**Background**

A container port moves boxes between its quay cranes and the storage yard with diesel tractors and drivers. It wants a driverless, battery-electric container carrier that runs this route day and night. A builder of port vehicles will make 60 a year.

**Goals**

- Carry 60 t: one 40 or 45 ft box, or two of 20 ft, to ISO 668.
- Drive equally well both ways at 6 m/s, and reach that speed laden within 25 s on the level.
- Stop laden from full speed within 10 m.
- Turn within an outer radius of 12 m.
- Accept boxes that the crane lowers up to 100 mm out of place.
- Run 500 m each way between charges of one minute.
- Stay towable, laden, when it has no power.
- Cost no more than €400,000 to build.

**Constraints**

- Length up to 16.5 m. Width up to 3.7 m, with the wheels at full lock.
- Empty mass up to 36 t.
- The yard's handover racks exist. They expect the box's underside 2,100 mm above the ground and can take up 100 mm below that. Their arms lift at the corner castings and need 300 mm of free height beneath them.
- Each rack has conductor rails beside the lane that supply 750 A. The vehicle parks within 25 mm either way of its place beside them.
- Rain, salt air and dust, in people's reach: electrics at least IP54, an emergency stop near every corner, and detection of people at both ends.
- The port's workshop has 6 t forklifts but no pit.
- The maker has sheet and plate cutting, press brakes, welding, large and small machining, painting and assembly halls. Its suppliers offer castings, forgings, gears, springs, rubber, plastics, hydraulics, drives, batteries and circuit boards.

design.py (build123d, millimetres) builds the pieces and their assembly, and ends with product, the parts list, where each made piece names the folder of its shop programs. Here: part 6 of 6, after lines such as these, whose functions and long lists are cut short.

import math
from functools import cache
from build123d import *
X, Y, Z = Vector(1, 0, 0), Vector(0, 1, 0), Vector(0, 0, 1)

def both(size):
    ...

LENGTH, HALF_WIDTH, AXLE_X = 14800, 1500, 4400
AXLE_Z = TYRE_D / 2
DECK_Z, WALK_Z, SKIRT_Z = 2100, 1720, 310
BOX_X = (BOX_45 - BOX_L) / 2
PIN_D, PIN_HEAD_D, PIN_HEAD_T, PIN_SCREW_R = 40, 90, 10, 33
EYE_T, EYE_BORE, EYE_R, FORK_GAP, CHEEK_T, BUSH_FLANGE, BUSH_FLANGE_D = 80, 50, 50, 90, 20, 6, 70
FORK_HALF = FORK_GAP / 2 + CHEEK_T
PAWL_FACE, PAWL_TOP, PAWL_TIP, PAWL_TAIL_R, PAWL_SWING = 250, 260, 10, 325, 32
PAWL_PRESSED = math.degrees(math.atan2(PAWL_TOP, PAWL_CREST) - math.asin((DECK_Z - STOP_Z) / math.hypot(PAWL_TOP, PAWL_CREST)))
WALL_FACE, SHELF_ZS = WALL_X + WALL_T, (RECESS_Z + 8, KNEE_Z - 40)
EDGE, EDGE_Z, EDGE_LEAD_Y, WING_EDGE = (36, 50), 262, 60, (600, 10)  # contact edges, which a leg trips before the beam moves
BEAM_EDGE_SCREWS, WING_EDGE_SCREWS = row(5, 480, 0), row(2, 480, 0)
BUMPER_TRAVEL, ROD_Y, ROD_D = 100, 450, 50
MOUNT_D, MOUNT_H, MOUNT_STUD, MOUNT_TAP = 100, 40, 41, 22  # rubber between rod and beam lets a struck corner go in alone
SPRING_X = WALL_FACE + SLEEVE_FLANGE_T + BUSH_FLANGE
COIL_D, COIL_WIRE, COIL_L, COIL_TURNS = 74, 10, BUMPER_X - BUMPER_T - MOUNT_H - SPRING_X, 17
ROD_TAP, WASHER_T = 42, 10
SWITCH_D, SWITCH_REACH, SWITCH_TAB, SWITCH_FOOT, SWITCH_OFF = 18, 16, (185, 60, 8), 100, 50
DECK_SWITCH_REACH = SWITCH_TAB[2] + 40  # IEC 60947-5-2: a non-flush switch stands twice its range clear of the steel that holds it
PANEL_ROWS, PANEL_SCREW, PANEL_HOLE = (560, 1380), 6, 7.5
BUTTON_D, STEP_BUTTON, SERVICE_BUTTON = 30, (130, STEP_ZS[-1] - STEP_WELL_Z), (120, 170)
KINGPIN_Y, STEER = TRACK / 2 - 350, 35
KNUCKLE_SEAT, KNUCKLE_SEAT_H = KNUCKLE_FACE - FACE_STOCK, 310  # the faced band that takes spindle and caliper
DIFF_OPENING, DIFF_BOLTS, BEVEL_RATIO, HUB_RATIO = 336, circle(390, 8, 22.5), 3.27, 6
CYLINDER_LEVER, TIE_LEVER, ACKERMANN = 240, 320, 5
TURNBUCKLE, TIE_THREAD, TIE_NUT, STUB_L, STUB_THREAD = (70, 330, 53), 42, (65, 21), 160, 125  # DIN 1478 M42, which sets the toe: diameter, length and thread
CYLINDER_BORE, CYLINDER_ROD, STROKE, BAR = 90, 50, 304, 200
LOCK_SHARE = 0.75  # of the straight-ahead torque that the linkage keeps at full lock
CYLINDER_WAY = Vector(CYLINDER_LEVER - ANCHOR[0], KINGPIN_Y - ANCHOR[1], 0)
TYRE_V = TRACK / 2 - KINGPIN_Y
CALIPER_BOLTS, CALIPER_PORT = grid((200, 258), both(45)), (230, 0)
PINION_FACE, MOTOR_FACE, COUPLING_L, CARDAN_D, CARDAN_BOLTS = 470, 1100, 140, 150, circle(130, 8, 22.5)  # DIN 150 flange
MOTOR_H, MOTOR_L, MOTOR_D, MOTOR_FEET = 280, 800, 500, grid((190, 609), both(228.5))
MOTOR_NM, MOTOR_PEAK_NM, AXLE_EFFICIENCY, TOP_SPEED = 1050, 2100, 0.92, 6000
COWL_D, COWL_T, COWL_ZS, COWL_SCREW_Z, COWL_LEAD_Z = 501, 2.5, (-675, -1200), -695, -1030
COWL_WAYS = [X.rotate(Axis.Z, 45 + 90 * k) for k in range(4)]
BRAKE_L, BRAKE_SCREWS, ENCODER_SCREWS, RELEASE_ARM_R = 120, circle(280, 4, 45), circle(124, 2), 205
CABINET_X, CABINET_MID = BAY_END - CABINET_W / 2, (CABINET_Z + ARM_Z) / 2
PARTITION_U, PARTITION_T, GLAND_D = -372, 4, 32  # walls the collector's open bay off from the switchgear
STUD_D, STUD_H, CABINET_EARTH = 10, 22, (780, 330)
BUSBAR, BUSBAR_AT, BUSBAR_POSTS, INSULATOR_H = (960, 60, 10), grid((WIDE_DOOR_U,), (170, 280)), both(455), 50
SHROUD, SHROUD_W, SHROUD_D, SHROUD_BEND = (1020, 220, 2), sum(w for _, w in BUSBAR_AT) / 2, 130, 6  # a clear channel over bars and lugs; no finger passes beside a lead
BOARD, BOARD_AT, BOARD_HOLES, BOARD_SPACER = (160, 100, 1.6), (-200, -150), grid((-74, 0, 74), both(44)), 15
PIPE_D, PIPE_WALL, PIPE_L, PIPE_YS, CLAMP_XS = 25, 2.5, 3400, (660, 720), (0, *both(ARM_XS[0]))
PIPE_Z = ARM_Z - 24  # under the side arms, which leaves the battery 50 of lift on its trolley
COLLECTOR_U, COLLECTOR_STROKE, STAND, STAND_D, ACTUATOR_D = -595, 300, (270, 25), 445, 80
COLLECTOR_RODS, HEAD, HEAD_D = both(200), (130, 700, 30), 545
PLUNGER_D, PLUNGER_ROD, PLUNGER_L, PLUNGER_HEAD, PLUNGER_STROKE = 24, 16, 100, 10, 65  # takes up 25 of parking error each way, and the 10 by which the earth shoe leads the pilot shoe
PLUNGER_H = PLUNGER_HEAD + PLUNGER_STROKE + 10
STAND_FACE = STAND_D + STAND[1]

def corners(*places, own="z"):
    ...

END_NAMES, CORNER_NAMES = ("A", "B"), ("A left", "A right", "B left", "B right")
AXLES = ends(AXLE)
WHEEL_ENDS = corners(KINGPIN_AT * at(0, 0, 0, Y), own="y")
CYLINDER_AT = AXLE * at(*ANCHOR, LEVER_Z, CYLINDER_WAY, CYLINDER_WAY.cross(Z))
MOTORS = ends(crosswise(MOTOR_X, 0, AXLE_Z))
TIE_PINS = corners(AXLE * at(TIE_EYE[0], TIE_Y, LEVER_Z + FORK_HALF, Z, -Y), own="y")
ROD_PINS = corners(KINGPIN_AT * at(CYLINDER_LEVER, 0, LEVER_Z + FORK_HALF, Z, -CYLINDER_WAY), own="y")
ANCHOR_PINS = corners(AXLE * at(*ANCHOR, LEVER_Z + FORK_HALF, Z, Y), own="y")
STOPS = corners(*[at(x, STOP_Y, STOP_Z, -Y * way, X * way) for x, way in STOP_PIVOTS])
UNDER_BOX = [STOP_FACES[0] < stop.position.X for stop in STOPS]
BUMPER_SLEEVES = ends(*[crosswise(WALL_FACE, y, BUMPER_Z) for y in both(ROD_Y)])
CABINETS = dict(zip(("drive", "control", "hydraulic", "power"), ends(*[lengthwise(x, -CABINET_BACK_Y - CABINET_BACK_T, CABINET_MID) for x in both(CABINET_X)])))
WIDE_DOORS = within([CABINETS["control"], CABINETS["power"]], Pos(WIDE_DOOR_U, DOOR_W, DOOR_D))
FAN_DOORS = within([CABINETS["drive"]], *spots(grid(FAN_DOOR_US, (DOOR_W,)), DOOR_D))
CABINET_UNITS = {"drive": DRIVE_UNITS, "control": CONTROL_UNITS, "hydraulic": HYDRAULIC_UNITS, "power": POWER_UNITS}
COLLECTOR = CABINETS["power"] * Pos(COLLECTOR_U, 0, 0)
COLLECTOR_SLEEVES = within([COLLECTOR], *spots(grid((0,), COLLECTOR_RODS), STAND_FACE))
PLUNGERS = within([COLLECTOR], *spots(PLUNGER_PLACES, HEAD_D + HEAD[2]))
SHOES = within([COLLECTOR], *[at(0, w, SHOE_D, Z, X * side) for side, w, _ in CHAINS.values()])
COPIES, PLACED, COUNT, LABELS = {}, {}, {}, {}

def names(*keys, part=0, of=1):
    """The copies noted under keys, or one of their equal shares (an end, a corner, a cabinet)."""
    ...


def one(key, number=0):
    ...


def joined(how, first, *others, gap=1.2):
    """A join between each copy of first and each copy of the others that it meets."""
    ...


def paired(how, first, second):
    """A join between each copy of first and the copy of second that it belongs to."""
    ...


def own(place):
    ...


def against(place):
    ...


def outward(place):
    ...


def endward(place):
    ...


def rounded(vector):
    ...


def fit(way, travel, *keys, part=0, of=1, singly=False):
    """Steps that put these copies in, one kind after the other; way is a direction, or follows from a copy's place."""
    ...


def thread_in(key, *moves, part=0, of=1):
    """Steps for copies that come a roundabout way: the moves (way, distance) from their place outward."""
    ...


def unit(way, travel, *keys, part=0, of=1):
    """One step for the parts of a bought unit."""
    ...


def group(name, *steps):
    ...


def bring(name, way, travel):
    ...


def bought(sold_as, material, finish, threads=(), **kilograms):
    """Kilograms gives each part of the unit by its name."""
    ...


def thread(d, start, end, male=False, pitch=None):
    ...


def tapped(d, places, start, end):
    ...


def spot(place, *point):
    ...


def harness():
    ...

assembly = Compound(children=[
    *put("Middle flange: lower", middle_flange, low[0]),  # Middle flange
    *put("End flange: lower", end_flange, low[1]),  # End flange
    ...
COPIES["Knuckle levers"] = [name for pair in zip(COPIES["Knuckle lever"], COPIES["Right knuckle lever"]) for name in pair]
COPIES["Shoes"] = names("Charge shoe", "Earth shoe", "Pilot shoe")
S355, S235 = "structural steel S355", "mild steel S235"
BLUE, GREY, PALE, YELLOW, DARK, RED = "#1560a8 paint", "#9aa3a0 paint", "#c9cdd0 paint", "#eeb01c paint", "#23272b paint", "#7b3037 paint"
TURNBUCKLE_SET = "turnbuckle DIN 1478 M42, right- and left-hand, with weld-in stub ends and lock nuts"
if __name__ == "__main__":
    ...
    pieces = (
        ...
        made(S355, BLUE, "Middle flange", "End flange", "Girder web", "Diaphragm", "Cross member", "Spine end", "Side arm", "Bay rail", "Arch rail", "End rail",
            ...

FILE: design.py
        | bought("bevel differential gearbox 3.27:1, 8 kNm", "steel", "steel", tapped(12, CARDAN_BOLTS, 0, 20), Drive_pinion=16, Crown_wheel=38)
        | bought("brake disc 490 x 30", "cast iron", "steel", Brake_disc=31)
        | bought("hydraulic four-piston brake caliper", "ductile iron", "#b02a22 paint", tapped(24, CALIPER_BOLTS, KNUCKLE_SEAT, KNUCKLE_SEAT + 40), Brake_caliper=26)
        | bought("slipper leaf spring 9 x 100 x 25, 1300 long, 5.8 kN/mm, with a bushed eye and a centre bolt", "spring steel", DARK, Leaf_spring=155)
        | bought("laminated rubber helper spring 240 x 100 x 108, 6 kN/mm, solid after 28", "rubber NR", "black rubber", Bump_stop=5)
        | bought("axle breather M16", "brass", "brass", [thread(16, (0, 0, 0), (0, 0, -20), True)], Breather=0.1)
        | bought("screw plug M16 with copper sealing ring", "steel", "zinc steel", [thread(16, (0, 0, 0), (0, 0, -18), True)], Oil_plug=0.06)
        | bought("grease nipple M8", "steel", "zinc steel", [thread(8, (0, 0, 0), (0, 0, -8), True)], Grease_nipple=0.007)
        | bought("double-acting hydraulic cylinder 90/50 x 304, 250 bar, with a bushed eye and a clevis", "steel", "chrome",
                 [thread(10, (0, way * FORK_HALF, CYLINDER_WAY.length - PIN_SCREW_R), (0, way * FORK_GAP / 2, CYLINDER_WAY.length - PIN_SCREW_R)) for way in both(1)], Cylinder_rod=13)
        | bought("double-acting hydraulic cylinder 90/50 x 304, 250 bar, with a bushed eye and a clevis", "steel", DARK, Cylinder_barrel=16)
        | bought(TURNBUCKLE_SET, "steel", "zinc steel", [thread(TIE_THREAD, (0, 0, way * TURNBUCKLE[1] / 2), (0, 0, way * (TURNBUCKLE[1] / 2 - TURNBUCKLE[2])), pitch=4.5) for way in both(1)], Turnbuckle=4.2)
        | bought(TURNBUCKLE_SET, S355, "steel", [thread(TIE_THREAD, (0, 0, 0), (0, 0, STUB_THREAD), True, 4.5)], Stub_end=1.6)
        | bought(TURNBUCKLE_SET, "steel", "zinc steel", [thread(TIE_THREAD, (0, 0, 0), (0, 0, TIE_NUT[1]), pitch=4.5)], Turnbuckle_nut=0.4)
        | bought("proportional steering valve 24 V 1.5 A, 80 l/min, with load-holding valves and a hand override", "steel", "zinc steel", Steering_valve=26)
        | bought("fail-safe brake valve 24 V 1.5 A with a 2 l accumulator, check valve and pressure switch, which applies 200 bar when unpowered; its towing cock vents calipers and accumulator",
                 "steel", "zinc steel", Brake_valve=17)
        | bought("absolute angle sensor, two channels, 24 V", "aluminium", "aluminium", Angle_sensor=0.35, Angle_sensor_shaft=0.05)
        | bought("backlash-free double-loop coupling 38 x 48 with clamp hubs 10/10, for 2.5 radial and 2 axial offset", "TPU", "#2f62b0 plastic", Sensor_coupling=0.06)
        | bought("inverter-duty traction motor, frame 280, force-cooled (IC416), 400 V 160 kW 285 A, 1050 Nm at 1450 rpm", "cast iron", "#5d7f8f paint",
                 [*[thread(8, *[rounded(way * r + Z * COWL_SCREW_Z) for r in (MOTOR_D / 2, MOTOR_D / 2 - 16)]) for way in COWL_WAYS], *tapped(12, BRAKE_SCREWS, -MOTOR_L, 28 - MOTOR_L)], Motor_stator=440)
        | bought("inverter-duty traction motor, frame 280, force-cooled (IC416), 400 V 160 kW 285 A, 1050 Nm at 1450 rpm", "steel", "steel", Motor_rotor=210)
        | bought("motor blower for frame 280, 400 V 750 W, 4000 m3/h", "steel", "#5d7f8f paint", Motor_blower=32)
        | bought("parallel key DIN 6885 20 x 12 x 110", "steel", "steel", Motor_key=0.2)
        | bought("parallel key DIN 6885 16 x 10 x 80", "steel", "steel", Brake_key=0.1)
        | bought("spring-applied parking brake 1500 Nm, 24 V 4 A, with a hand release for a pull cable", "steel", DARK, tapped(6, ENCODER_SCREWS, BRAKE_L, BRAKE_L - 16), Parking_brake=46, Parking_brake_disc=8)
        | bought("hollow-shaft encoder 1024 pulses, 24 V", "aluminium", "aluminium", Motor_encoder=0.8, Encoder_hub=0.2)
        | bought("cardan shaft with slip joint, DIN 150 flanges, 630 long, 4 kNm", "steel", "#b02a22 paint", Cardan_shaft=28)
        | bought("lithium titanate battery module 55 V 220 Ah, with cell monitor, balancer, thermistors and two bus sockets", "aluminium", "#b9bec2 paint", Battery_module=235)
        | bought("battery manager and protection unit 750 V 800 A, 1200 A for 30 s, fed from the string, with pack fuse and ring bus", "steel", "#d8691c paint", Battery_manager=60)
        | bought("battery air conditioner 660 V 4 kW, with duct collars and a control input", "steel", PALE, Battery_cooler=95)
        | bought("automatic fire extinguisher 12 kg, on its bracket", "steel", "#c0281e paint", Extinguisher=32)
        | bought("battery pressure relief vent 100 with breather membrane and gasket, IP67", "PA6-GF30 V0", "black plastic", Relief_vent=0.2)
        | bought("cable entry grommet 340 x 150", "rubber EPDM", "black rubber", Grommet=0.2)
        | bought("cable grommet 6 for a 12 hole in 5 plate", "rubber EPDM", "black rubber", Lead_grommet=0.001)
        | bought("battery connector 1000 V 800 A, two poles and three small sockets, IP67", "PBT-GF30 V0", "#e2661a plastic", Battery_connector=3)
        | bought("cable gland M32 x 1.5, IP68, with an insert for its lead", "brass", "chrome", [thread(GLAND_D, (0, 0, 0), (0, 0, -12), True, 1.5)], Cable_gland=0.1)
        | bought("lock nut M32 x 1.5", "brass", "chrome", [thread(GLAND_D, (0, 0, 0), (0, 0, 6), pitch=1.5)], Gland_nut=0.025)
        | bought("push-in drain and breather vent 12, IP66", "rubber EPDM", "black rubber", Drain_vent=0.003)
        | bought("self-adhesive closed-cell EPDM foam strip 25 x 6", "foam", "black rubber", Door_gasket=0.1, Fan_door_gasket=0.08, Roof_gasket=0.17, Duct_gasket=0.02)
        | bought("filter fan 19 inch 4U, 400 V 150 W, 550 m3/h, IP54", "steel", GREY, Filter_fan=5)
        | bought("outlet filter 19 inch 4U, IP54", "steel", GREY, Outlet_filter=1.5)
        | bought("angled cable lug M12, to 300 mm2", "copper", "copper", Cable_lug=0.4)
        | bought("moving end bracket 44 for an energy chain, with a hood for the lug", "PA6-GF30 V0", "black plastic", Chain_head=0.1)
        | bought("fixed end bracket 44 for an energy chain, with lead-through bush and strain relief", "PA6-GF30 V0", "black plastic", Chain_foot=0.12)
        | bought("safety contact edge 36 x 50, 2060 long, two channels, trips under 100 N", "rubber EPDM", "black rubber", tapped(PANEL_SCREW, BEAM_EDGE_SCREWS, 0, 10), Beam_edge=3)
        | bought("safety contact edge 36 x 50, 600 long, two channels, trips under 100 N", "rubber EPDM", "black rubber", tapped(PANEL_SCREW, WING_EDGE_SCREWS, 0, 10), Wing_edge=0.9)
        | bought("twin pipe clamp 25 with weld plate", "steel", "#2f7d5a paint", Pipe_clamp=0.6)
        | bought("traction inverter 750 V DC, 300 A rated, 600 A peak, with fieldbus, safe torque off and a 400 V 3 A output for fans", "aluminium", "#3a4148 paint", Traction_inverter=75)
        | bought("programmable vehicle controller 24 V 30 W, with fieldbus ports and 15 A bridge outputs on a supply of their own", "PC-ABS", "#56626b plastic", Vehicle_controller=3)
        | bought("two-channel safety controller 24 V 10 W", "PC-ABS", "#e8c21a plastic", Safety_controller=1.2)
        | bought("safety relay 24 V, two force-guided contactors in series with mirror contacts, 3 x 25 A DC", "PC-ABS", "#e8c21a plastic", Safety_relay=1.6)
        | bought("navigation computer with gyro 24 V 40 W", "aluminium", "#30343a paint", Navigation_computer=5)
        | bought("radio modem with Ethernet switch and two aerial ports, 24 V 10 W", "aluminium", "aluminium", Radio_modem=1)
        | bought("fused terminal rail 24 V 60 A, 40 ways", "PA6", "#8d9499 plastic", Terminal_rail=1.5)
        | bought("DC contactor 1000 V 800 A, 1200 A for 30 s, coil 24 V 0.4 A, with a mirror contact", "PBT-GF30 V0", "black plastic", Contactor=2)
        | bought("fuse 1000 V DC 800 A in its holder, 1200 A for 60 s", "PBT-GF30 V0", "white plastic", Main_fuse=1.5)
        | bought("two-pole service disconnect switch 1000 V DC 1000 A, with an early-break auxiliary contact and a 12 square extension shaft", "PBT-GF30 V0", "#e2661a plastic", Service_disconnect=7)
        | bought("door-coupled rotary handle IP65, padlockable when off, which frees the door only when off", "PA6-GF30 V0", "#c0281e plastic", Disconnect_handle=0.4)
        | bought("two-pole fuse holder 1000 V DC 10 A", "PBT-GF30 V0", "white plastic", Converter_fuse=0.6)
        | bought("two-channel voltage monitor 1000 V DC, fused, which signals over 50 V on either pole", "PC-ABS", "#e8c21a plastic", Shoe_monitor=0.5)
        | bought("precharge unit 750 V 15 A with two coil outputs: it closes minus, charges the link, then closes plus", "aluminium", "aluminium", Precharge_unit=1.2)
        | bought("insulation monitor 1000 V DC", "PC-ABS", "#8d9499 plastic", Insulation_monitor=0.5)
        | bought("branch fuse box 1000 V DC, two-pole, 80, 16 and 2 A", "PBT-GF30 V0", "white plastic", Branch_fuses=3)
        | bought("DC/DC converter 750 V to 24 V 60 A", "aluminium", "aluminium", Converter=8)
        | bought("sealed lead-acid buffer battery 24 V 60 Ah in its tray, with a 63 A fuse and a low-voltage cut-out", "PP", "#2c2f33 plastic", Buffer_battery=38)
        | bought("hydraulic tank 110 l with return filter, filled", "steel", "#5d7f8f paint", Oil_tank=140)
        | bought("motor and gear pump 400 V 30 kW 56 A, IP55, 80 l/min at 200 bar", "cast iron", "#5d7f8f paint", Pump_unit=210)
        | bought("hydraulic manifold with relief valve, filter and pressure switch IP65, 250 bar", "steel", "zinc steel", Manifold=65)
        | bought("accumulator safety block 250 bar with gauge, relief valve, bleed cock and a 24 V 1.5 A IP65 dump valve that opens when unpowered, with a hand override", "steel", "zinc steel", Safety_block=16)
        | bought("hydraulic hand pump 20 cm3, 200 bar, with check valves and a plug-in lever", "cast iron", "#c0281e paint", Hand_pump=5)
        | bought("bladder accumulator 10 l, 330 bar, on its bracket", "steel", "#c0281e paint", Accumulator=38)
        | bought("pump inverter 750 V DC, 70 A, IP66", "aluminium", "#3a4148 paint", Pump_inverter=14)
        | bought("standoff insulator 40 x 50, M8", "PBT-GF30 V0", "#a3281c plastic", [thread(8, (0, 0, 0), (0, 0, -10), True), *tapped(8, [(0, 0)], INSULATOR_H, INSULATOR_H - 16)], Insulator=0.12)
        | bought("insulating post 25 x 130, M6", "PBT-GF30 V0", "#a3281c plastic", [thread(6, (0, 0, 0), (0, 0, -10), True), *tapped(6, [(0, 0)], SHROUD_D, SHROUD_D - 16)], Shroud_post=0.1)
        | bought("terminal stud M10, 160 A, with its nut", "brass", "brass", [thread(STUD_D, (0, 0, 0), (0, 0, -10), True)], Terminal_stud=0.03)
        | bought("rubber mount 100 x 40 between steel plates, M16", "rubber NR", "black rubber", [thread(16, (0, 0, 0), (0, 0, -MOUNT_STUD), True), *tapped(16, [(0, 0)], MOUNT_H, MOUNT_H - MOUNT_TAP)], Bumper_mount=0.8)
        | bought("spring plunger M24, stroke 65, 80 to 180 N", "stainless steel 304", "stainless steel", [thread(PLUNGER_D, (0, 0, 0), (0, 0, -PLUNGER_L), True)], Plunger_case=0.2)
        | bought("spring plunger M24, stroke 65, 80 to 180 N", "stainless steel 304", "stainless steel", tapped(8, [(0, 0)], PLUNGER_H, PLUNGER_H - 16), Plunger_rod=0.17)
        | bought("hexagon spacer M3 x 15", "brass", "brass", [thread(3, (0, 0, 0), (0, 0, -6), True), *tapped(3, [(0, 0)], BOARD_SPACER, BOARD_SPACER - 8)], Board_spacer=0.003)
        | bought("electric linear actuator 24 V 12 A, 2.5 kN, 60 mm/s, stroke 300, self-locking, IP66, with two end switches", "aluminium", "aluminium",
                 tapped(16, [(0, 0)], HEAD_D - STAND_FACE, HEAD_D - STAND_FACE - ROD_TAP), Actuator_rod=2, Actuator_case=6)
        | bought("inductive proximity switch M18 x 1, 24 V, 8 mm range, flush, with lock nut", "brass", "chrome", [thread(SWITCH_D, (0, 0, 0), (0, 0, -SWITCH_REACH), True, 1)], Proximity_switch=0.08)
        | bought("inductive proximity switch M18 x 1, 24 V, 20 mm range, non-flush, with lock nut", "brass", "chrome", [thread(SWITCH_D, (0, 0, 0), (0, 0, -DECK_SWITCH_REACH), True, 1)], Deck_switch=0.08)
        | bought("LED marker lamp, red, 24 V 12 W", "PC", "#b3141c plastic", Red_lamp=0.9)
        | bought("LED marker lamp, white, 24 V 12 W", "PC", "#dfe8d8 plastic", White_lamp=0.9)
        | bought("outdoor safety laser scanner 24 V 25 W", "aluminium", "#8d9499 paint", Laser_scanner=3.7)
        | bought("junction box IP67, 24 V, 17 sockets", "aluminium", GREY, Junction_box=4)
        | bought("warning horn 24 V 20 W", "ABS", "black plastic", Horn=1.2)
        | bought("LED beacon 24 V 10 W", "PC", "white plastic", Beacon=0.4)
        | bought("radio aerial 5.8 GHz", "ASA", "white plastic", Radio_aerial=0.3)
        | bought("transponder antenna 1500 x 700, 24 V 40 W", "PA6-GF30", "#3d4043 plastic", Transponder_antenna=60)
        | bought("emergency stop button 30 mm, two contacts, 24 V", "PA6", "#c0281e plastic", [thread(BUTTON_D, (0, 0, 0), (0, 0, -20), True, 1.5)], Stop_button=0.2)
        | bought("ring nut M30 x 1.5", "brass", "chrome", [thread(BUTTON_D, (0, 0, 0), (0, 0, 8), pitch=1.5)], Button_nut=0.03)
        | bought("padlockable battery isolator switch 24 V 63 A", "PC", "#8f1d1d plastic", Isolator=0.6)
        | bought("over-centre brake release lever, padlockable, with two pull cables and a 24 V switch", "steel", DARK, Release_lever=2)
        | bought("socket for the hand pendant, 24 V, with cap", "aluminium", GREY, Pendant_socket=0.5)
        | bought("ISO 668 1CC container, empty", "steel", RED, Container=2200)
    )
    pieces["Container"]["prop"] = True

    # The axles ride on their leaf springs and, after 5, on the bump stops too: 15 down when laden, solid at 33.
    # At 0.2 g the laden frame rolls 1.5 degrees, which leaves 28 over the tyres.
    bodies, joints, loops, couples, drives, stops, springs = {"frame": [one("Middle flange: lower")]}, [], [], [], [], [], []

    def joint(name, kind, on, moves, place, axis, copies, **more):
        bodies[moves] = copies
        joints.append({"name": name, "type": kind, "on": on, "moves": moves, "at": spot(place), "axis": rounded(axis), **more})

    for k, corner in enumerate(CORNER_NAMES):
        end, left, share = END_NAMES[k // 2], k % 2 == 0, {"part": k, "of": 4}
        knuckle = names("Knuckle plate", "Knuckle top", "Knuckle levers", "Knuckle gusset", "Kingpin boss", "Eye bush: lever", "Thrust rollers", "Dust ring", "Kingpin", "Kingpin bolt", "Spindle", "Shaft bearing",
                        "Shaft seal: spindle", "Spindle bolt", "Seal sleeve", "Inner cone", "Outer cone", "Lock nut", "Reducer ring", "Brake caliper", "Caliper bolt", **share)
        if left:
            joint(f"steering {end}", "hinge", "frame", f"knuckle {corner}", WHEEL_ENDS[k], Z, knuckle + names("Sensor stub", "Sensor coupling", "Angle sensor shaft", part=k // 2, of=2), range=[-STEER, STEER])
            joint(f"tie rod {end}", "hinge", f"knuckle {corner}", f"tie rod {end}", TIE_PINS[k], Z,
                  names("Tie tube", "Tie cap", "Turnbuckle", "Stub end", "Turnbuckle nut", "Tie cheek", "Fork pin: tie", "Pin screw: tie", "Grease nipple: tie", part=k // 2, of=2))
        else:
            joint(f"kingpin {corner}", "hinge", "frame", f"knuckle {corner}", WHEEL_ENDS[k], Z, knuckle)
            loops.append({"between": [f"tie rod {end}", f"knuckle {corner}"], "at": spot(TIE_PINS[k]), "axis": [0, 0, 1]})
        joint(f"anchor {corner}", "hinge", "frame", f"barrel {corner}", ANCHOR_PINS[k], Z, [one("Cylinder barrel", k)])
        joint(f"cylinder {corner}", "slide", f"barrel {corner}", f"rod {corner}", corners(CYLINDER_AT, own="y")[k], own(corners(CYLINDER_AT, own="y")[k]),
              names("Cylinder rod", "Fork pin: rod", "Pin screw: rod", "Grease nipple: rod", **share), range=[-STROKE / 2, STROKE / 2])
        loops.append({"between": [f"rod {corner}", f"knuckle {corner}"], "at": spot(ROD_PINS[k]), "axis": [0, 0, 1]})
        wheel = f"drive {end}" if left else f"wheel {corner}"
        joint(wheel, "hinge", f"knuckle {corner}", f"wheel {corner}", WHEEL_ENDS[k] * Pos(0, 0, TYRE_V), Y,
              names("Wheel hub", "Inner cup", "Outer cup", "Seal case", "Brake disc", "Disc bolt", "Reducer housing", "Reducer seal", "Reducer screw", "Oil plug: hub", "Wheel stud", "Wheel nut", "Wheel rim", "Tyre", **share))
        joint(f"sun {corner}", "hinge", f"knuckle {corner}", f"sun {corner}", WHEEL_ENDS[k] * Pos(0, 0, 170), Y, names("Outer shaft", "Reducer sun", **share))
    for k, end in enumerate(END_NAMES):
        share, left, right = {"part": k, "of": 2}, 2 * k, 2 * k + 1
        joint(f"crown {end}", "hinge", "frame", f"crown {end}", AXLES[k], Y, names("Crown wheel", "Inner shaft", **share))
        joint(f"motor {end}", "hinge", "frame", f"rotor {end}", MOTORS[k], X,
              names("Motor rotor", "Motor key", "Motor coupling", "Set screw", "Brake key", "Parking brake disc", "Encoder hub", "Cardan shaft", "Cardan bolt: motor", "Cardan bolt: axle", "Drive pinion", **share))
        couples += [
            {"follows": f"sun {end} left", "drive": f"drive {end}", "ratio": HUB_RATIO, "between": [one("Reducer sun", left), one("Reducer housing", left)], "unit": True},
            {"follows": f"crown {end}", "drive": f"sun {end} left", "ratio": 1, "between": [one("Inner shaft", left), one("Outer shaft", left)], "unit": True},
            {"follows": f"motor {end}", "drive": f"crown {end}", "ratio": BEVEL_RATIO, "between": [one("Drive pinion", k), one("Crown wheel", k)], "unit": True},
            {"follows": f"sun {end} right", "drive": f"crown {end}", "ratio": 1, "between": [one("Outer shaft", right), one("Inner shaft", right)], "unit": True},
            {"follows": f"wheel {end} right", "drive": f"sun {end} right", "ratio": 1 / HUB_RATIO, "between": [one("Reducer housing", right), one("Reducer sun", right)], "unit": True},
        ]
        gearing = BEVEL_RATIO * HUB_RATIO * AXLE_EFFICIENCY
        steering_nm = BAR / 10 * math.pi / 4 * (2 * CYLINDER_BORE ** 2 - CYLINDER_ROD ** 2) * CYLINDER_LEVER / 1000  # one cylinder pushes while the other pulls
        drives += [
            {"joint": f"drive {end}", "by": [one("Motor stator", k), one("Motor rotor", k)], "rated": round(MOTOR_NM * gearing), "peak": round(MOTOR_PEAK_NM * gearing),
             "speed": round(math.degrees(TOP_SPEED / AXLE_Z)), "brake": True},
            {"joint": f"steering {end}", "by": [one("Cylinder barrel", left), one("Cylinder rod", left)], "rated": round(steering_nm * LOCK_SHARE), "peak": round(steering_nm), "speed": 20, "brake": True},
        ]
        way = X if k == 0 else -X
        joint(f"bumper {end}", "slide", "frame", f"bumper {end}", BUMPER_SLEEVES[left], -way,
              names("Bumper beam", "Bumper wing", "Bumper rib", "Bumper rod", "Rod collar", "Collar bolt", "Bumper mount", "Bumper bolt",
                    "Beam edge", "Wing edge", "Panel screw: beam edge", "Panel screw: wing edge", **share), range=[0, BUMPER_TRAVEL])
        stops += [{"joint": f"bumper {end}", "at": 0, "between": [one("Rod collar", left), one("Eye bush: sleeve", 2 * left + 1)]},
                  {"joint": f"bumper {end}", "at": BUMPER_TRAVEL, "between": [one("Bumper rod", left), one("Eye bush: sleeve", 2 * left)]}]
        springs += [{"copy": one("Bumper spring", n), "from": ["frame", spot(BUMPER_SLEEVES[n], 0, 0, SPRING_X - WALL_FACE)],
                     "to": [f"bumper {end}", spot(BUMPER_SLEEVES[n], 0, 0, SPRING_X + COIL_L - WALL_FACE)]} for n in (left, right)]
    joint("collector", "slide", "frame", "collector", COLLECTOR_SLEEVES[0], Y,
          names("Collector head", "Actuator rod", "Collector rod", "Rod washer: collector", "Rod bolt: collector back", "Head bolt", "Plunger case"), range=[0, COLLECTOR_STROKE])
    for k in range(len(SHOES)):
        joint(f"shoe {k + 1}", "slide", "collector", f"shoe {k + 1}", PLUNGERS[2 * k], -Y,
              names("Shoes", "Plunger rod", "Shoe screw", "Cable lug: shoe", "Shoe bolt", "Chain head", "Chain screw", part=k, of=len(SHOES)),
              range=[0, PLUNGER_STROKE], holds_by="load")
    drives.append({"joint": "collector", "by": [one("Actuator case"), one("Actuator rod")], "rated": 2500, "peak": 2500, "speed": 60, "brake": True})  # its screw locks itself
    joint("box", "slide", "frame", "box", Pos(BOX_X, 0, DECK_Z), Z, names("Container"), range=[0, 1200], loose=True)  # a crane lifts it off
    for k, (stop, under) in enumerate(zip(STOPS, UNDER_BOX)):
        name, rest = f"box stop {k + 1}", -PAWL_PRESSED * under
        joint(name, "hinge", "frame", name, stop, against(stop) * own(stop).dot(Plane(stop).x_dir.cross(Z)), names("Stop pawl", "Eye bush: stop", part=k, of=8), range=[rest, rest + PAWL_SWING], holds_by="load")
        stops += [{"joint": name, "at": angle, "between": [one("Stop pawl", k), one("Stop floor", k)]} for angle in (rest, rest + PAWL_SWING)]

    # Arc welds throughout: fillets on the plates' lands. The butts of flanges and webs, the knuckles and the kingpin ears are bevelled and welded through;
    # their edges are drawn square, and the sealing runs along the edges of the nose sheets aren't listed
    FLANGES_LOW, FLANGES_HIGH = ("Middle flange: lower", "End flange: lower"), ("Middle flange: upper", "End flange: upper")
    WEBS, RACK_WALLS = ("Girder web: inner", "Girder web: outer"), ("Rack wall", "Rack cooler wall", "Rack entry wall")
    BACKS, FRAMES = ("Drive back", "Control back", "Hydraulic back", "Power back"), ("Drive frame", "Control frame", "Power frame")
    welds = [
        ("Middle flange: lower", "End flange: lower"), ("Middle flange: upper", "End flange: upper"),
        *[(web, web, *FLANGES_LOW, *FLANGES_HIGH) for web in WEBS], ("Diaphragm", "Girder web: inner", *FLANGES_LOW), ("Cross member", "Girder web: inner"),
        ("Spine end", *WEBS), ("Cable tray", "Cross member"), ("Deck strip", *FLANGES_HIGH), ("Deck plate", *FLANGES_HIGH),
        ("Side arm", "Girder web: outer", "Walkway", "Bay rail", "End rail"), ("Walkway", "Girder web: outer", "Bay rail", "Arch rail", "End rail"), ("Arch rail", "Bay rail", "End rail"),
        ("Outrigger side", "Girder web: outer", "Walkway", "Outrigger end", "Outrigger top"), ("Outrigger top", "Outrigger end", *FLANGES_HIGH), ("Container seat", "Outrigger top"),
        ("End guide seat", "End flange: upper"), ("End flange: lower", "Leaf cheek", "Slipper cheek", "Striker plate"), ("Cradle side", "Cradle plate", "Middle flange: lower"),
        ("Battery hanger", "Middle flange: lower", "Battery rail"), ("Panel post", "Side arm", "Nose bulkhead"), ("Pipe clamp", "Side arm"), ("Switch tab: deck", "Outrigger side"),
        ("Stop end", "Girder web: outer", "Stop floor", "Stop cheek"), ("Stop floor", "Girder web: outer", "Stop cheek"),
        ("Bumper wall", "End flange: lower", "End hanger", "Nose floor", "Nose shelf", "Scanner hood", "Switch tab: bumper"), ("End hanger", "End flange: lower", "Antenna bar"),
        ("Tow eye", "Bumper wall"), ("Jack pad", "Bumper wall", "End hanger"),
        ("Nose bulkhead", "Walkway", "Nose floor", "Nose shelf"), ("Nose top", "Girder web: outer", "Walkway"), ("Nose front", "Nose shelf"),
        ("Left nose corner", "Nose floor", "Nose shelf"), ("Right nose corner", "Nose floor", "Nose shelf"),
        ("Side guide foot", "Side guide shell", "Side guide back", "Side guide cheek"), ("Side guide shell", "Side guide back", "Side guide cheek"),
        ("End guide foot", "End guide shell", "End guide back", "End guide cheek"), ("End guide shell", "End guide back", "End guide cheek"),
        ("Bumper rib", "Bumper beam", "Bumper wing"),
        ("Step well", "Step panel", "Well shelf: step"), ("Service well", "Service panel", "Well shelf: service"), ("Step panel", "Well shelf: step"), ("Service panel", "Well shelf: service"),
        *[(side, "Beam lid: lower", "Beam lid: upper", "Kingpin ear: lower", "Kingpin ear: upper", "Beam end") for side in ("Beam front", "Beam back")],
        ("Beam lid: lower", "Kingpin ear: lower"), ("Beam lid: upper", "Kingpin ear: upper"), ("Beam end", "Kingpin ear: lower", "Kingpin ear: upper"),
        ("Differential seat", "Beam front"), ("Anchor cheek", "Beam back"), ("Anchor gusset", "Beam back", "Beam lid: lower"), ("Leaf seat", "Beam lid: upper", "Kingpin ear: upper"),
        ("Bump stool", "Kingpin ear: upper", "Stool cap"), ("Knuckle gusset", "Knuckle plate", "Knuckle top", "Knuckle levers"),
        ("Knuckle plate", "Knuckle top", "Knuckle levers"), ("Kingpin boss", "Knuckle top", "Knuckle levers"), ("Tie cheek", "Tie tube"), ("Tie cap", "Tie tube", "Stub end"),
        ("Rack beam", *RACK_WALLS, "Rack post"), ("Rack floor", "Rack floor", "Fork tube", "Rack beam", *RACK_WALLS), ("Rack tie", *RACK_WALLS, "Rack post"),
        ("Rack side", "Rack beam", "Rack tie", *RACK_WALLS), ("Rack rim", *RACK_WALLS), ("Rack roof", "Rack roof", "Roof rib"),
        ("Rack wall", "Rack wall"), ("Rack cooler wall", "Rack entry wall"), ("Rack ridge", *RACK_WALLS), ("Rack lug", *RACK_WALLS), ("Rack gusset", "Rack beam", *RACK_WALLS),
        *[(lid, "Cabinet side", *BACKS, *FRAMES, "Cabinet partition", "Collector stand") for lid in ("Cabinet lid: floor", "Cabinet lid: roof")],
        ("Cabinet side", *BACKS, *FRAMES), ("Cabinet partition", "Power back", "Power frame"),
    ]
    joins = [join for seam in welds for join in joined("weld", *seam)]
    joins += joined("clamp", "Oil pipe", "Pipe clamp") + joined("press", "Kingpin bush", "Kingpin ear: lower", "Kingpin ear: upper")
    joins += joined("press", "Grommet", *BACKS) + paired("snap", "Drain vent", "Cabinet lid: floor") + joined("glue", "Roof gasket", "Rack roof")
    for pair in (("Door gasket: control", "Cabinet door"), ("Door gasket: power", "Power door"), ("Fan door gasket", "Fan door"), ("Duct gasket", "Rack cooler wall")):
        joins += paired("glue", *pair)
    for pair in (("Eye bush: stop", "Stop pawl"), ("Eye bush: sleeve", "Guide sleeve"), ("Eye bush: lever", "Knuckle levers"), ("Shaft bearing", "Spindle"), ("Shaft seal: beam", "Beam end"), ("Shaft seal: spindle", "Spindle"),
                 ("Seal case", "Wheel hub"), ("Seal sleeve", "Spindle"), ("Inner cup", "Wheel hub"), ("Outer cup", "Wheel hub"), ("Parking brake disc", "Motor rotor"), ("Wheel stud", "Wheel hub")):
        joins += paired("press", *pair)
    joins += paired("press", "Encoder hub", "Motor rotor") + [[one("Sensor stub", k), one("Kingpin", 4 * k), "press"] for k in range(2)]
    joins += [[one("Lead grommet", k), one("Walkway", 1 + 6 * k), "press"] for k in range(2)]
    joins += paired("clamp", "Sensor coupling", "Sensor stub") + paired("clamp", "Sensor coupling", "Angle sensor shaft")

    order = [
        *fit(Z, 600, *FLANGES_LOW, "Girder web: inner", singly=True), *fit(Z, 600, "Diaphragm", "Cross member"), *fit(Z, 600, "Girder web: outer", singly=True),
        *fit(X, 12000, "Cable tray", part=0, of=2, singly=True), *fit(-X, 12000, "Cable tray", part=1, of=2, singly=True),
        *fit(Z, 100, *FLANGES_HIGH, singly=True), *fit(endward, 100, "Spine end"), *fit(Z, 100, "Deck strip", "Deck plate", singly=True), *fit(Z, 100, "End guide seat"),
        *fit(outward, 900, "Side arm"), *fit(outward, 900, "Walkway", "Bay rail", "Arch rail", "End rail", singly=True),
        *fit(outward, 900, "Outrigger side", "Outrigger end"), *fit(Z, 100, "Outrigger top", "Container seat", "Switch tab: deck"), *fit(outward, 900, "Stop end", "Stop floor"), *fit(Z, 500, "Stop cheek"),
        *fit(-Z, 700, "Leaf cheek", "Slipper cheek", "Striker plate", "Cradle side", "Cradle plate", "Battery hanger", "Pipe clamp", "Bumper wall", "End hanger", "Antenna bar", "Jack pad"), *fit(Y, 2200, "Battery rail"),
        *fit(endward, 100, "Tow eye"), *fit(-Z, 400, "Switch tab: bumper"), *fit(-Z, 1500, "Nose bulkhead", "Panel post", "Nose floor"), *fit(endward, 500, "Nose shelf", singly=True), *fit(endward, 400, "Scanner hood"),
        *fit(outward, 900, "Nose top"), *fit(own, 500, "Nose front", "Left nose corner", "Right nose corner"),
    ]
    order += thread_in("Oil pipe", (-X, 3250), (-Z, 1400)) + fit(Z, 40, "Lead grommet") + thread_in("Deck switch", (own, DECK_SWITCH_REACH + 20), (outward, 400)) + fit(-Z, 300, "Slipper pad") + fit(own, 200, "Slipper bolt: pad")
    for k, corner in enumerate(CORNER_NAMES):
        share, out = {"part": k, "of": 4}, own(WHEEL_ENDS[k])
        order += group(f"knuckle {corner}", fit(Z, 700, "Knuckle levers", "Knuckle plate", "Knuckle top", **share), fit(-out, 150, "Knuckle gusset", **share),
                       fit(own, 60, "Kingpin boss", "Eye bush: lever", **share), unit(-out, 300, "Thrust race", "Thrust rollers", **share))
        order += group(f"spindle {corner}", fit(out, 400, "Spindle", **share), fit(own, 80, "Shaft bearing", "Shaft seal: spindle", **share))
        order += group(f"hub {corner}", fit(out, 300, "Wheel hub", **share), unit(-out, 120, "Inner cup", "Inner cone", **share), unit(-out, 60, "Seal case", "Seal sleeve", **share),
                       fit(against, 200, "Wheel stud", **share), fit(-out, 60, "Brake disc", **share), fit(own, 80, "Disc bolt", **share), fit(out, 40, "Reducer seal", **share))
    for k, end in enumerate(END_NAMES):
        share, way = {"part": k, "of": 2}, X if k == 0 else -X
        order += group(f"tie rod {end}", unit(Z, 200, "Turnbuckle", "Stub end", "Turnbuckle nut", **share), fit(outward, 100, "Tie cap", "Tie tube", **share),
                       fit(-way, 200, "Tie cheek", **share))
        order += group(f"motor {end}", unit(way, 1200, "Motor stator", "Motor rotor", **share), fit(Y * way.X, 400, "Motor key", "Brake key", **share), fit(own, 160, "Motor coupling", "Set screw", **share),
                       unit(own, 200, "Parking brake", "Parking brake disc", **share), fit(own, 160, "Brake screw", **share), unit(own, 100, "Motor encoder", "Encoder hub", **share),
                       fit(own, 40, "Unit screw: encoder", **share), fit(against, 400, "Motor blower", **share),
                       fit(own, 40, "Cowl screw", "Cardan shaft", **share), thread_in("Cardan bolt: motor", (own, 35), (outward, 400), **share))
        order += group(f"differential {end}", unit(-way, 400, "Differential case", "Crown wheel", "Drive pinion", **share), fit(way, 300, "Differential ring", **share))
        steps = [*fit(way, 400, "Beam back", **share), *fit(-way, 400, "Kingpin ear: lower", "Beam lid: lower", "Beam end", "Kingpin ear: upper", "Beam lid: upper", "Beam front", "Differential seat", **share),
                 *fit(way, 200, "Anchor cheek", **share), *fit(-Z, 200, "Anchor gusset", **share), *fit(Z, 100, "Leaf seat", "Bump stool", "Stool cap", **share),
                 *fit(own, 150, "Kingpin bush", **share), *fit(own, 400, "Shaft seal: beam", **share),
                 *fit(own, 60, "Breather", "Oil plug: beam", "Grease nipple: ear", **share), *bring(f"differential {end}", -way, 400), *fit(own, 80, "Differential bolt", **share)]
        for n in (2 * k, 2 * k + 1):
            corner, out, part = CORNER_NAMES[n], own(WHEEL_ENDS[n]), {"part": n, "of": 4}
            steps += [*fit(Z, 100, "Dust ring", **part), *bring(f"knuckle {corner}", out, 400), *fit(own, 250, "Kingpin", "Kingpin bolt", **part),
                      *unit(out, 900, "Inner shaft", "Outer shaft", **part), *bring(f"spindle {corner}", out, 400), *fit(own, 100, "Spindle bolt", **part), *bring(f"hub {corner}", out, 320),
                      *unit(out, 120, "Outer cup", "Outer cone", **part), *fit(own, 80, "Lock nut", **part), *unit(out, 150, "Reducer housing", "Reducer ring", "Reducer sun", **part),
                      *fit(own, 220, "Reducer screw", "Oil plug: hub", **part), *fit(way, 250, "Brake caliper", **part), *fit(own, 100, "Caliper bolt", **part),
                      *unit(way, 300, "Cylinder barrel", "Cylinder rod", **part), *fit(own, 140, "Fork pin: anchor", "Fork pin: rod", **part),
                      *fit(own, 40, "Pin screw: anchor", "Pin screw: rod", "Grease nipple: anchor", "Grease nipple: rod", **part)]
        steps += [*bring(f"tie rod {end}", -way, 200), *fit(own, 140, "Fork pin: tie", **share), *fit(own, 40, "Pin screw: tie", "Grease nipple: tie", **share),
                  *fit(own, 100, "Steering valve", "Brake valve", "Valve bolt: steering", "Valve bolt: brake", "Sensor stub", "Sensor coupling", **share), *fit(outward, 100, "Sensor bracket", **share),
                  *fit(own, 40, "Unit bolt: bracket", **share), *unit(own, 100, "Angle sensor", "Angle sensor shaft", **share), *fit(own, 40, "Sensor screw", **share),
                  *fit(Z, 320, "Leaf spring", "Leaf clamp", "Leaf bolt", "Bump stop", "Bump bolt", **share)]
        order += group(f"axle {end}", steps) + bring(f"axle {end}", -Z, 1400) + bring(f"motor {end}", -Z, 900)
    order += [*fit(own, 200, "Leaf pin"), *fit(own, 70, "Pin screw: leaf", "Grease nipple: leaf"), *fit(-Z, 200, "Rebound sleeve"), *fit(own, 200, "Slipper bolt: rebound"), *fit(own, 60, "Slipper nut"),
              *thread_in("Motor bolt", (Z, 130), (endward, 750), (-Z, 1200)), *[step for key in ("Motor washer", "Motor nut") for step in thread_in(key, (own, 40), (outward, 150), (-Z, 900))],
              *thread_in("Cardan bolt: axle", (own, 35), (outward, 1600))]
    for k in range(2):
        order += group(f"lid {k + 1}", fit(Z, 100, "Rack roof", part=k, of=2, singly=True), fit(-Z, 100, "Roof rib", "Roof gasket", part=k, of=2))
    order += group("battery", fit(Z, 200, "Fork tube"), fit(Z, 200, "Rack floor", "Rack beam", singly=True), fit(endward, 200, *RACK_WALLS, "Rack lug", "Rack rim", singly=True),
                   fit(Z, 1100, "Rack gusset", "Rack side", "Rack post", "Rack tie", "Rack ridge"), thread_in("Duct gasket", (X, 20), (Z, 1100)),
                   thread_in("Battery cooler", (X, 10), (Z, 1100)), fit(Z, 1100, "Battery module", "Battery manager", "Extinguisher"),
                   fit(own, 60, "Module bolt", "Battery connector", "Unit screw: connector", "Relief vent", "Unit screw: vent"),
                   bring("lid 1", Z, 60), bring("lid 2", Z, 60), fit(own, 40, "Unit screw: roof"))
    order += bring("battery", -Y, 3100) + fit(own, 100, "Lug bolt")
    for k in range(4):
        order += group(f"bumper guide {k + 1}", fit(own, 200, "Guide sleeve", part=k, of=6), fit(own, 60, "Eye bush: sleeve", part=k, of=6),
                       fit(own, 200, "Bumper rod", part=k, of=4), fit(own, 60, "Rod collar", "Collar bolt", part=k, of=4))
    for k in range(2):
        order += group(f"collector guide {k + 1}", fit(own, 200, "Guide sleeve", part=4 + k, of=6), fit(own, 60, "Eye bush: sleeve", part=4 + k, of=6),
                       fit(own, 500, "Collector rod", part=k, of=2), fit(own, 60, "Rod washer: collector", "Rod bolt: collector back", part=k, of=2))
    for k, name in enumerate(names("Shoes")):
        order += group(f"shoe {k + 1}", [{"put": [name]}], fit(own, 80, "Cable lug: shoe", "Shoe bolt", "Chain head", "Chain screw", part=k, of=len(SHOES)))
    for k in range(2):
        order += group(f"busbar {k + 1}", fit(own, 40, "Busbar", "Cable lug: busbar", "Terminal bolt", "Terminal nut", part=k, of=2))
    for k, (cabinet, frame) in enumerate(CABINETS.items()):
        share, out, title = {"part": k, "of": 4}, own(frame), cabinet.capitalize()
        walls = [key for key in (f"{title} back", f"{title} frame") if key in COPIES] + ["Cabinet partition", "Collector stand"] * (cabinet == "power")
        steps = [*fit(Z, 100, "Cabinet lid: floor", **share), *fit(Z, 1300, *walls),
                 *fit(Z, 1300, "Cabinet side", "Cabinet lid: roof", **share), *fit(against, 40, "Drain vent", **share), *fit(own, 750, "Grommet", **share),
                 *fit(own, 750, *[name.capitalize() for name in CABINET_UNITS[cabinet]]),
                 *fit(own, 750, *[key for key in (f"Unit bolt: {cabinet}", f"Unit screw: {cabinet}") if key in COPIES])]
        if cabinet == "control":
            steps += fit(own, 750, "Board spacer", "Interface board", "Board screw")
        if cabinet == "power":
            steps += [*thread_in("Cable gland", (own, 100), (lambda place: Z * math.copysign(1, CABINET_MID - place.position.Z), 60), (out, 700)), *thread_in("Gland nut", (own, 50), (out, 700)),
                      *fit(own, 750, "Insulator"), *bring("busbar 1", out, 700), *bring("busbar 2", out, 700), *fit(own, 750, "Busbar bolt", "Terminal stud: link"),
                      *fit(own, 750, "Shroud post", "Busbar shroud", "Panel screw: shroud"), *fit(own, 300, "Chain foot", "Unit screw: chain"),
                      *bring("collector guide 1", out, 700), *bring("collector guide 2", out, 700), *fit(own, 250, "Sleeve bolt", part=2, of=3),
                      *unit(own, 700, "Actuator case", "Actuator rod"), *fit(own, 250, "Actuator bolt", "Collector head", "Head bolt"),
                      *[step for n in range(len(PLUNGERS)) for step in unit(own, 250, "Plunger case", "Plunger rod", part=n, of=len(PLUNGERS))],
                      *[step for n in range(len(SHOES)) for step in bring(f"shoe {n + 1}", out, 150)], *fit(own, 100, "Shoe screw")]
        steps += [*fit(own, 100, "Cabinet mullion", **share), *thread_in("Panel screw: mullion", (own, 30), (X, 100), (out, 150), **share)]
        order += group(f"{cabinet} cabinet", steps) + bring(f"{cabinet} cabinet", -Z, 1400)

    def sideways(place):
        """From a bolt in a cabinet's roof toward the nearer side."""
        return X * math.copysign(1, place.position.X - math.copysign(CABINET_X, place.position.X))

    def to_opening(place):
        in_collector_bay = (place.position - COLLECTOR.position).dot(X) ** 2 < STAND[0] ** 2 and place.position.Y > 0
        return -sideways(place) * (150 if in_collector_bay else 500)

    order += thread_in("Cabinet bolt", (own, 35), (sideways, 40), (lambda place: outward(place) * (1370 - abs(place.position.Y)), 1), (to_opening, 1), (own, 85), (outward, 200))
    order += group("control door", fit(own, 20, "Cabinet door"), fit(against, 20, "Door gasket: control")) + bring("control door", own(WIDE_DOORS[0]), 120)
    order += group("power door", fit(own, 20, "Power door"), fit(against, 20, "Door gasket: power"), fit(own, 40, "Disconnect handle", "Unit screw: handle", "Unit nut: handle"))
    order += bring("power door", own(WIDE_DOORS[1]), 120)
    for k in range(2):
        share = {"part": k, "of": 2}
        order += group(f"fan door {k + 1}", fit(own, 20, "Fan door", **share), fit(against, 20, "Fan door gasket", **share),
                       fit(own, 120, "Filter fan", "Outlet filter", "Panel screw: fan", "Panel screw: outlet", **share)) + bring(f"fan door {k + 1}", own(FAN_DOORS[k]), 200)
    order += fit(own, 100, "Unit screw: door")
    order += fit(own, 40, "Terminal stud: earth")
    for k in range(4):
        order += unit(own, 700, "Wheel rim", "Tyre", part=k, of=4) + bring(f"bumper guide {k + 1}", own(BUMPER_SLEEVES[k]), 450)
    order += [*fit(own, 60, "Wheel nut"), *fit(own, 250, "Sleeve bolt", part=0, of=3), *fit(own, 250, "Sleeve bolt", part=1, of=3), *fit(own, 400, "Bumper spring", "Bumper mount"),
              *fit(own, 40, "Proximity switch"), *fit(-Z, 700, "Laser scanner"), *fit(-Z, 1100, "Junction box"),
              *fit(own, 30, "Unit screw: scanner", "Unit screw: junction"), *fit(own, 100, "Red lamp", "White lamp", "Lamp screw", "Horn", "Beacon", "Radio aerial", "Signal screw"),
              *fit(-Z, 200, "Transponder antenna", "Antenna bolt")]

    for k, end in enumerate(END_NAMES):
        share, way, side = {"part": k, "of": 2}, X if k == 0 else -X, Y if k == 0 else -Y
        order += group(f"bumper {end}", fit(way, 100, "Bumper beam", **share), fit(-way, 500, "Bumper rib", **share), fit(way, 500, "Bumper wing", **share),
                       fit(own, 30, "Beam edge", "Wing edge", "Panel screw: beam edge", "Panel screw: wing edge", **share)) + bring(f"bumper {end}", way, 600)
        order += group(f"steps {end}", fit(-side, 100, "Step panel", **share), fit(side, 200, "Well shelf: step", "Step well", **share),
                       fit(own, 200, "Stop button", "Button nut", part=k, of=4))
        order += group(f"service bay {end}", fit(-side, 100, "Service panel", **share), fit(side, 200, "Well shelf: service", "Service well", **share),
                       fit(own, 200, "Isolator", "Pendant socket", "Release lever", "Unit screw: service", "Unit nut: service", **share), fit(own, 200, "Stop button", "Button nut", part=2 + k, of=4))
        order += bring(f"steps {end}", -side, 250) + bring(f"service bay {end}", -side, 250)
    order += [*fit(own, 60, "Bumper bolt"), *fit(own, 100, "Vented cover", "Cooler panel", "Battery panel", "Collector panel", "Wide cover", "Switch cover", "Panel screw")]
    for kind, count in (("Side", 8), ("End", 4)):
        for k in range(count):
            share, name = {"part": k, "of": count}, f"{kind.lower()} guide {k + 1}"
            order += group(name, fit(Z, 350, f"{kind} guide foot", f"{kind} guide cheek", f"{kind} guide shell", **share), fit(against, 50, f"{kind} guide back", **share)) + bring(name, Z, 100)
    order += fit(own, 60, "Guide bolt")
    for k in range(8):
        order += group(f"pawl {k + 1}", fit(Z, 100, "Stop pawl", part=k, of=8), fit(own, 60, "Eye bush: stop", part=k, of=8)) + bring(f"pawl {k + 1}", Z, 500)
    order += [*fit(own, 150, "Fork pin: stop", "Pin screw: stop", "Grease nipple: stop"), *fit(Z, 500, "Container")]

    pressed = [f"box stop {k + 1}" for k, under in enumerate(UNDER_BOX) if under]
    product = {
        "name": "Container AGV",
        "yearly": 60,
        "pieces": pieces,
        "bodies": bodies,
        "joins": joins,
        "joints": joints,
        "loops": loops,
        "couples": couples,
        "stops": stops,
        "springs": springs,
        "drives": drives,
        "rolls": {"along": [1, 0, 0], "wheels": [[wheel, one("Tyre", k)] for k, wheel in enumerate(("drive A", "wheel A right", "drive B", "wheel B right"))]},
        "tools": [{"on": one("Deck strip", 2), "at": [0, 0, DECK_Z], "payload_kg": 60000}],
        "carries": [{"on": names("Deck strip"), "newtons": 60000 * 9.81}],
        # Rails: twelve modules in series give the 660 V link 600 A (both drives, pump and cooler at their ratings) and 1100 A for 30 s (both drives at peak),
        # and take 750 A for a minute at each handover; the converter and the buffer battery give 24 V, 60 A.
        # Battery manager: a ring bus reads and balances every module's cells and thermistors; it commands cooler and extinguisher, and reports to the vehicle controller.
        # Link: battery manager, connector, two-pole service disconnect, fuse and two main contactors to the busbars; the shoes through two charge contactors.
        # The disconnect is worked and padlocked from outside; its auxiliary contact trips the stop first, and its handle frees the door only when it is off.
        # The precharge unit closes the minus contactor, charges the link through its resistor across the plus contactor, and then closes that; it reads both back.
        # Busbars feed two traction inverters (300 A, 600 A peak; each with one motor, its encoder, its blower and a filter fan), and through the branch fuses
        # the pump inverter (70 A; pump motor), the battery cooler and the insulation monitor. Straps bond cabinets, rack and earth shoe to the frame.
        # 24 V: the converter has a fuse of its own between disconnect and main contactors, so it charges the buffer battery through any stop. From there plus runs through
        # both isolators in series to the terminal rail, which feeds both controllers, the safety relay, the navigation computer, the modem, the interface board and the junction boxes.
        # Vehicle controller: a fieldbus lead to each traction inverter (24 V, speed and torque out; encoder speed and distance back, and on to the navigation computer);
        # steering valves and through them the service brakes, angle sensors, deck switches, collector actuator, manifold, pump inverter, battery manager.
        # Safety controller: stop buttons, release levers, contact edges, bumper switches and scanners through the junction boxes; the insulation monitor and the disconnect.
        # It blocks both inverters by their safe torque off, drops the safety relay and reads its mirror contacts back.
        # Charging: a loop from the pilot shoe through the rack and back by the earth shoe proves both; only then does the safety controller close the two charge contactors, each by its
        # own output. Their mirror contacts and the shoe monitor must show the shoes dead before the head draws in; if not, it opens the main contactors and bars travel.
        # Safety relay: one path holds both brake valves off; one feeds, through the interface board, the precharge unit with the main contactors, and the parking brakes;
        # the third feeds the vehicle controller's outputs to steering valves and actuator, and holds the accumulators' dump valve shut.
        # A stop or an isolator thus sets four calipers from the brake valves' own accumulators and both parking brakes (2.3 m/s2 laden, 8 m from full speed), empties the steering's
        # accumulators into the tank, and leaves steering and collector locked where they stand. The board's transistors switch lamps, beacons and horns.
        # Towing needs no power: each release lever frees its axle's parking brake and calipers, and the hand pump with the valves' overrides sets the steering.
        # Navigation computer: transponder antennas through the junction boxes. Radio modem: a coaxial lead to each aerial. The battery cooler has its own fans.
        "cables": harness(),
        "order": order,
        "show": [
            {"move": {"roll": 3000}, "seconds": 1.5},
            {"move": {"steering A": STEER, "steering B": -STEER}, "seconds": 1},
            {"move": {"steering A": -STEER, "steering B": -STEER}, "seconds": 1},
            {"move": {"steering A": 0, "steering B": 0}, "seconds": 0.7},
            {"move": {"collector": COLLECTOR_STROKE, "box": 1200, **dict.fromkeys(pressed, round(-PAWL_PRESSED, 1) + 0.1)}, "seconds": 1.2},
            {"move": {"collector": 0, "box": 0, **dict.fromkeys(pressed, 0)}, "seconds": 1},
            {"move": {"roll": 0}, "seconds": 1.5},
        ],
        "spec": {
            "size": [LENGTH + 2 * EDGE[1], 2 * HALF_WIDTH, None],
            "grams": 29_000_000,
            # Oil runs from the tank through pump, manifold, hoses and valves to the cylinders and calipers, and back; only the two made pipes are listed
            "flows": [{"of": "oil", "bar": bar, "in": [way * (PIPE_L / 2 - 10), y, PIPE_Z], "out": [way * (10 - PIPE_L / 2), y, PIPE_Z], "bore": 16}
                      for y, bar, way in zip(PIPE_YS, (BAR, 10), (1, -1))],
        },
    }
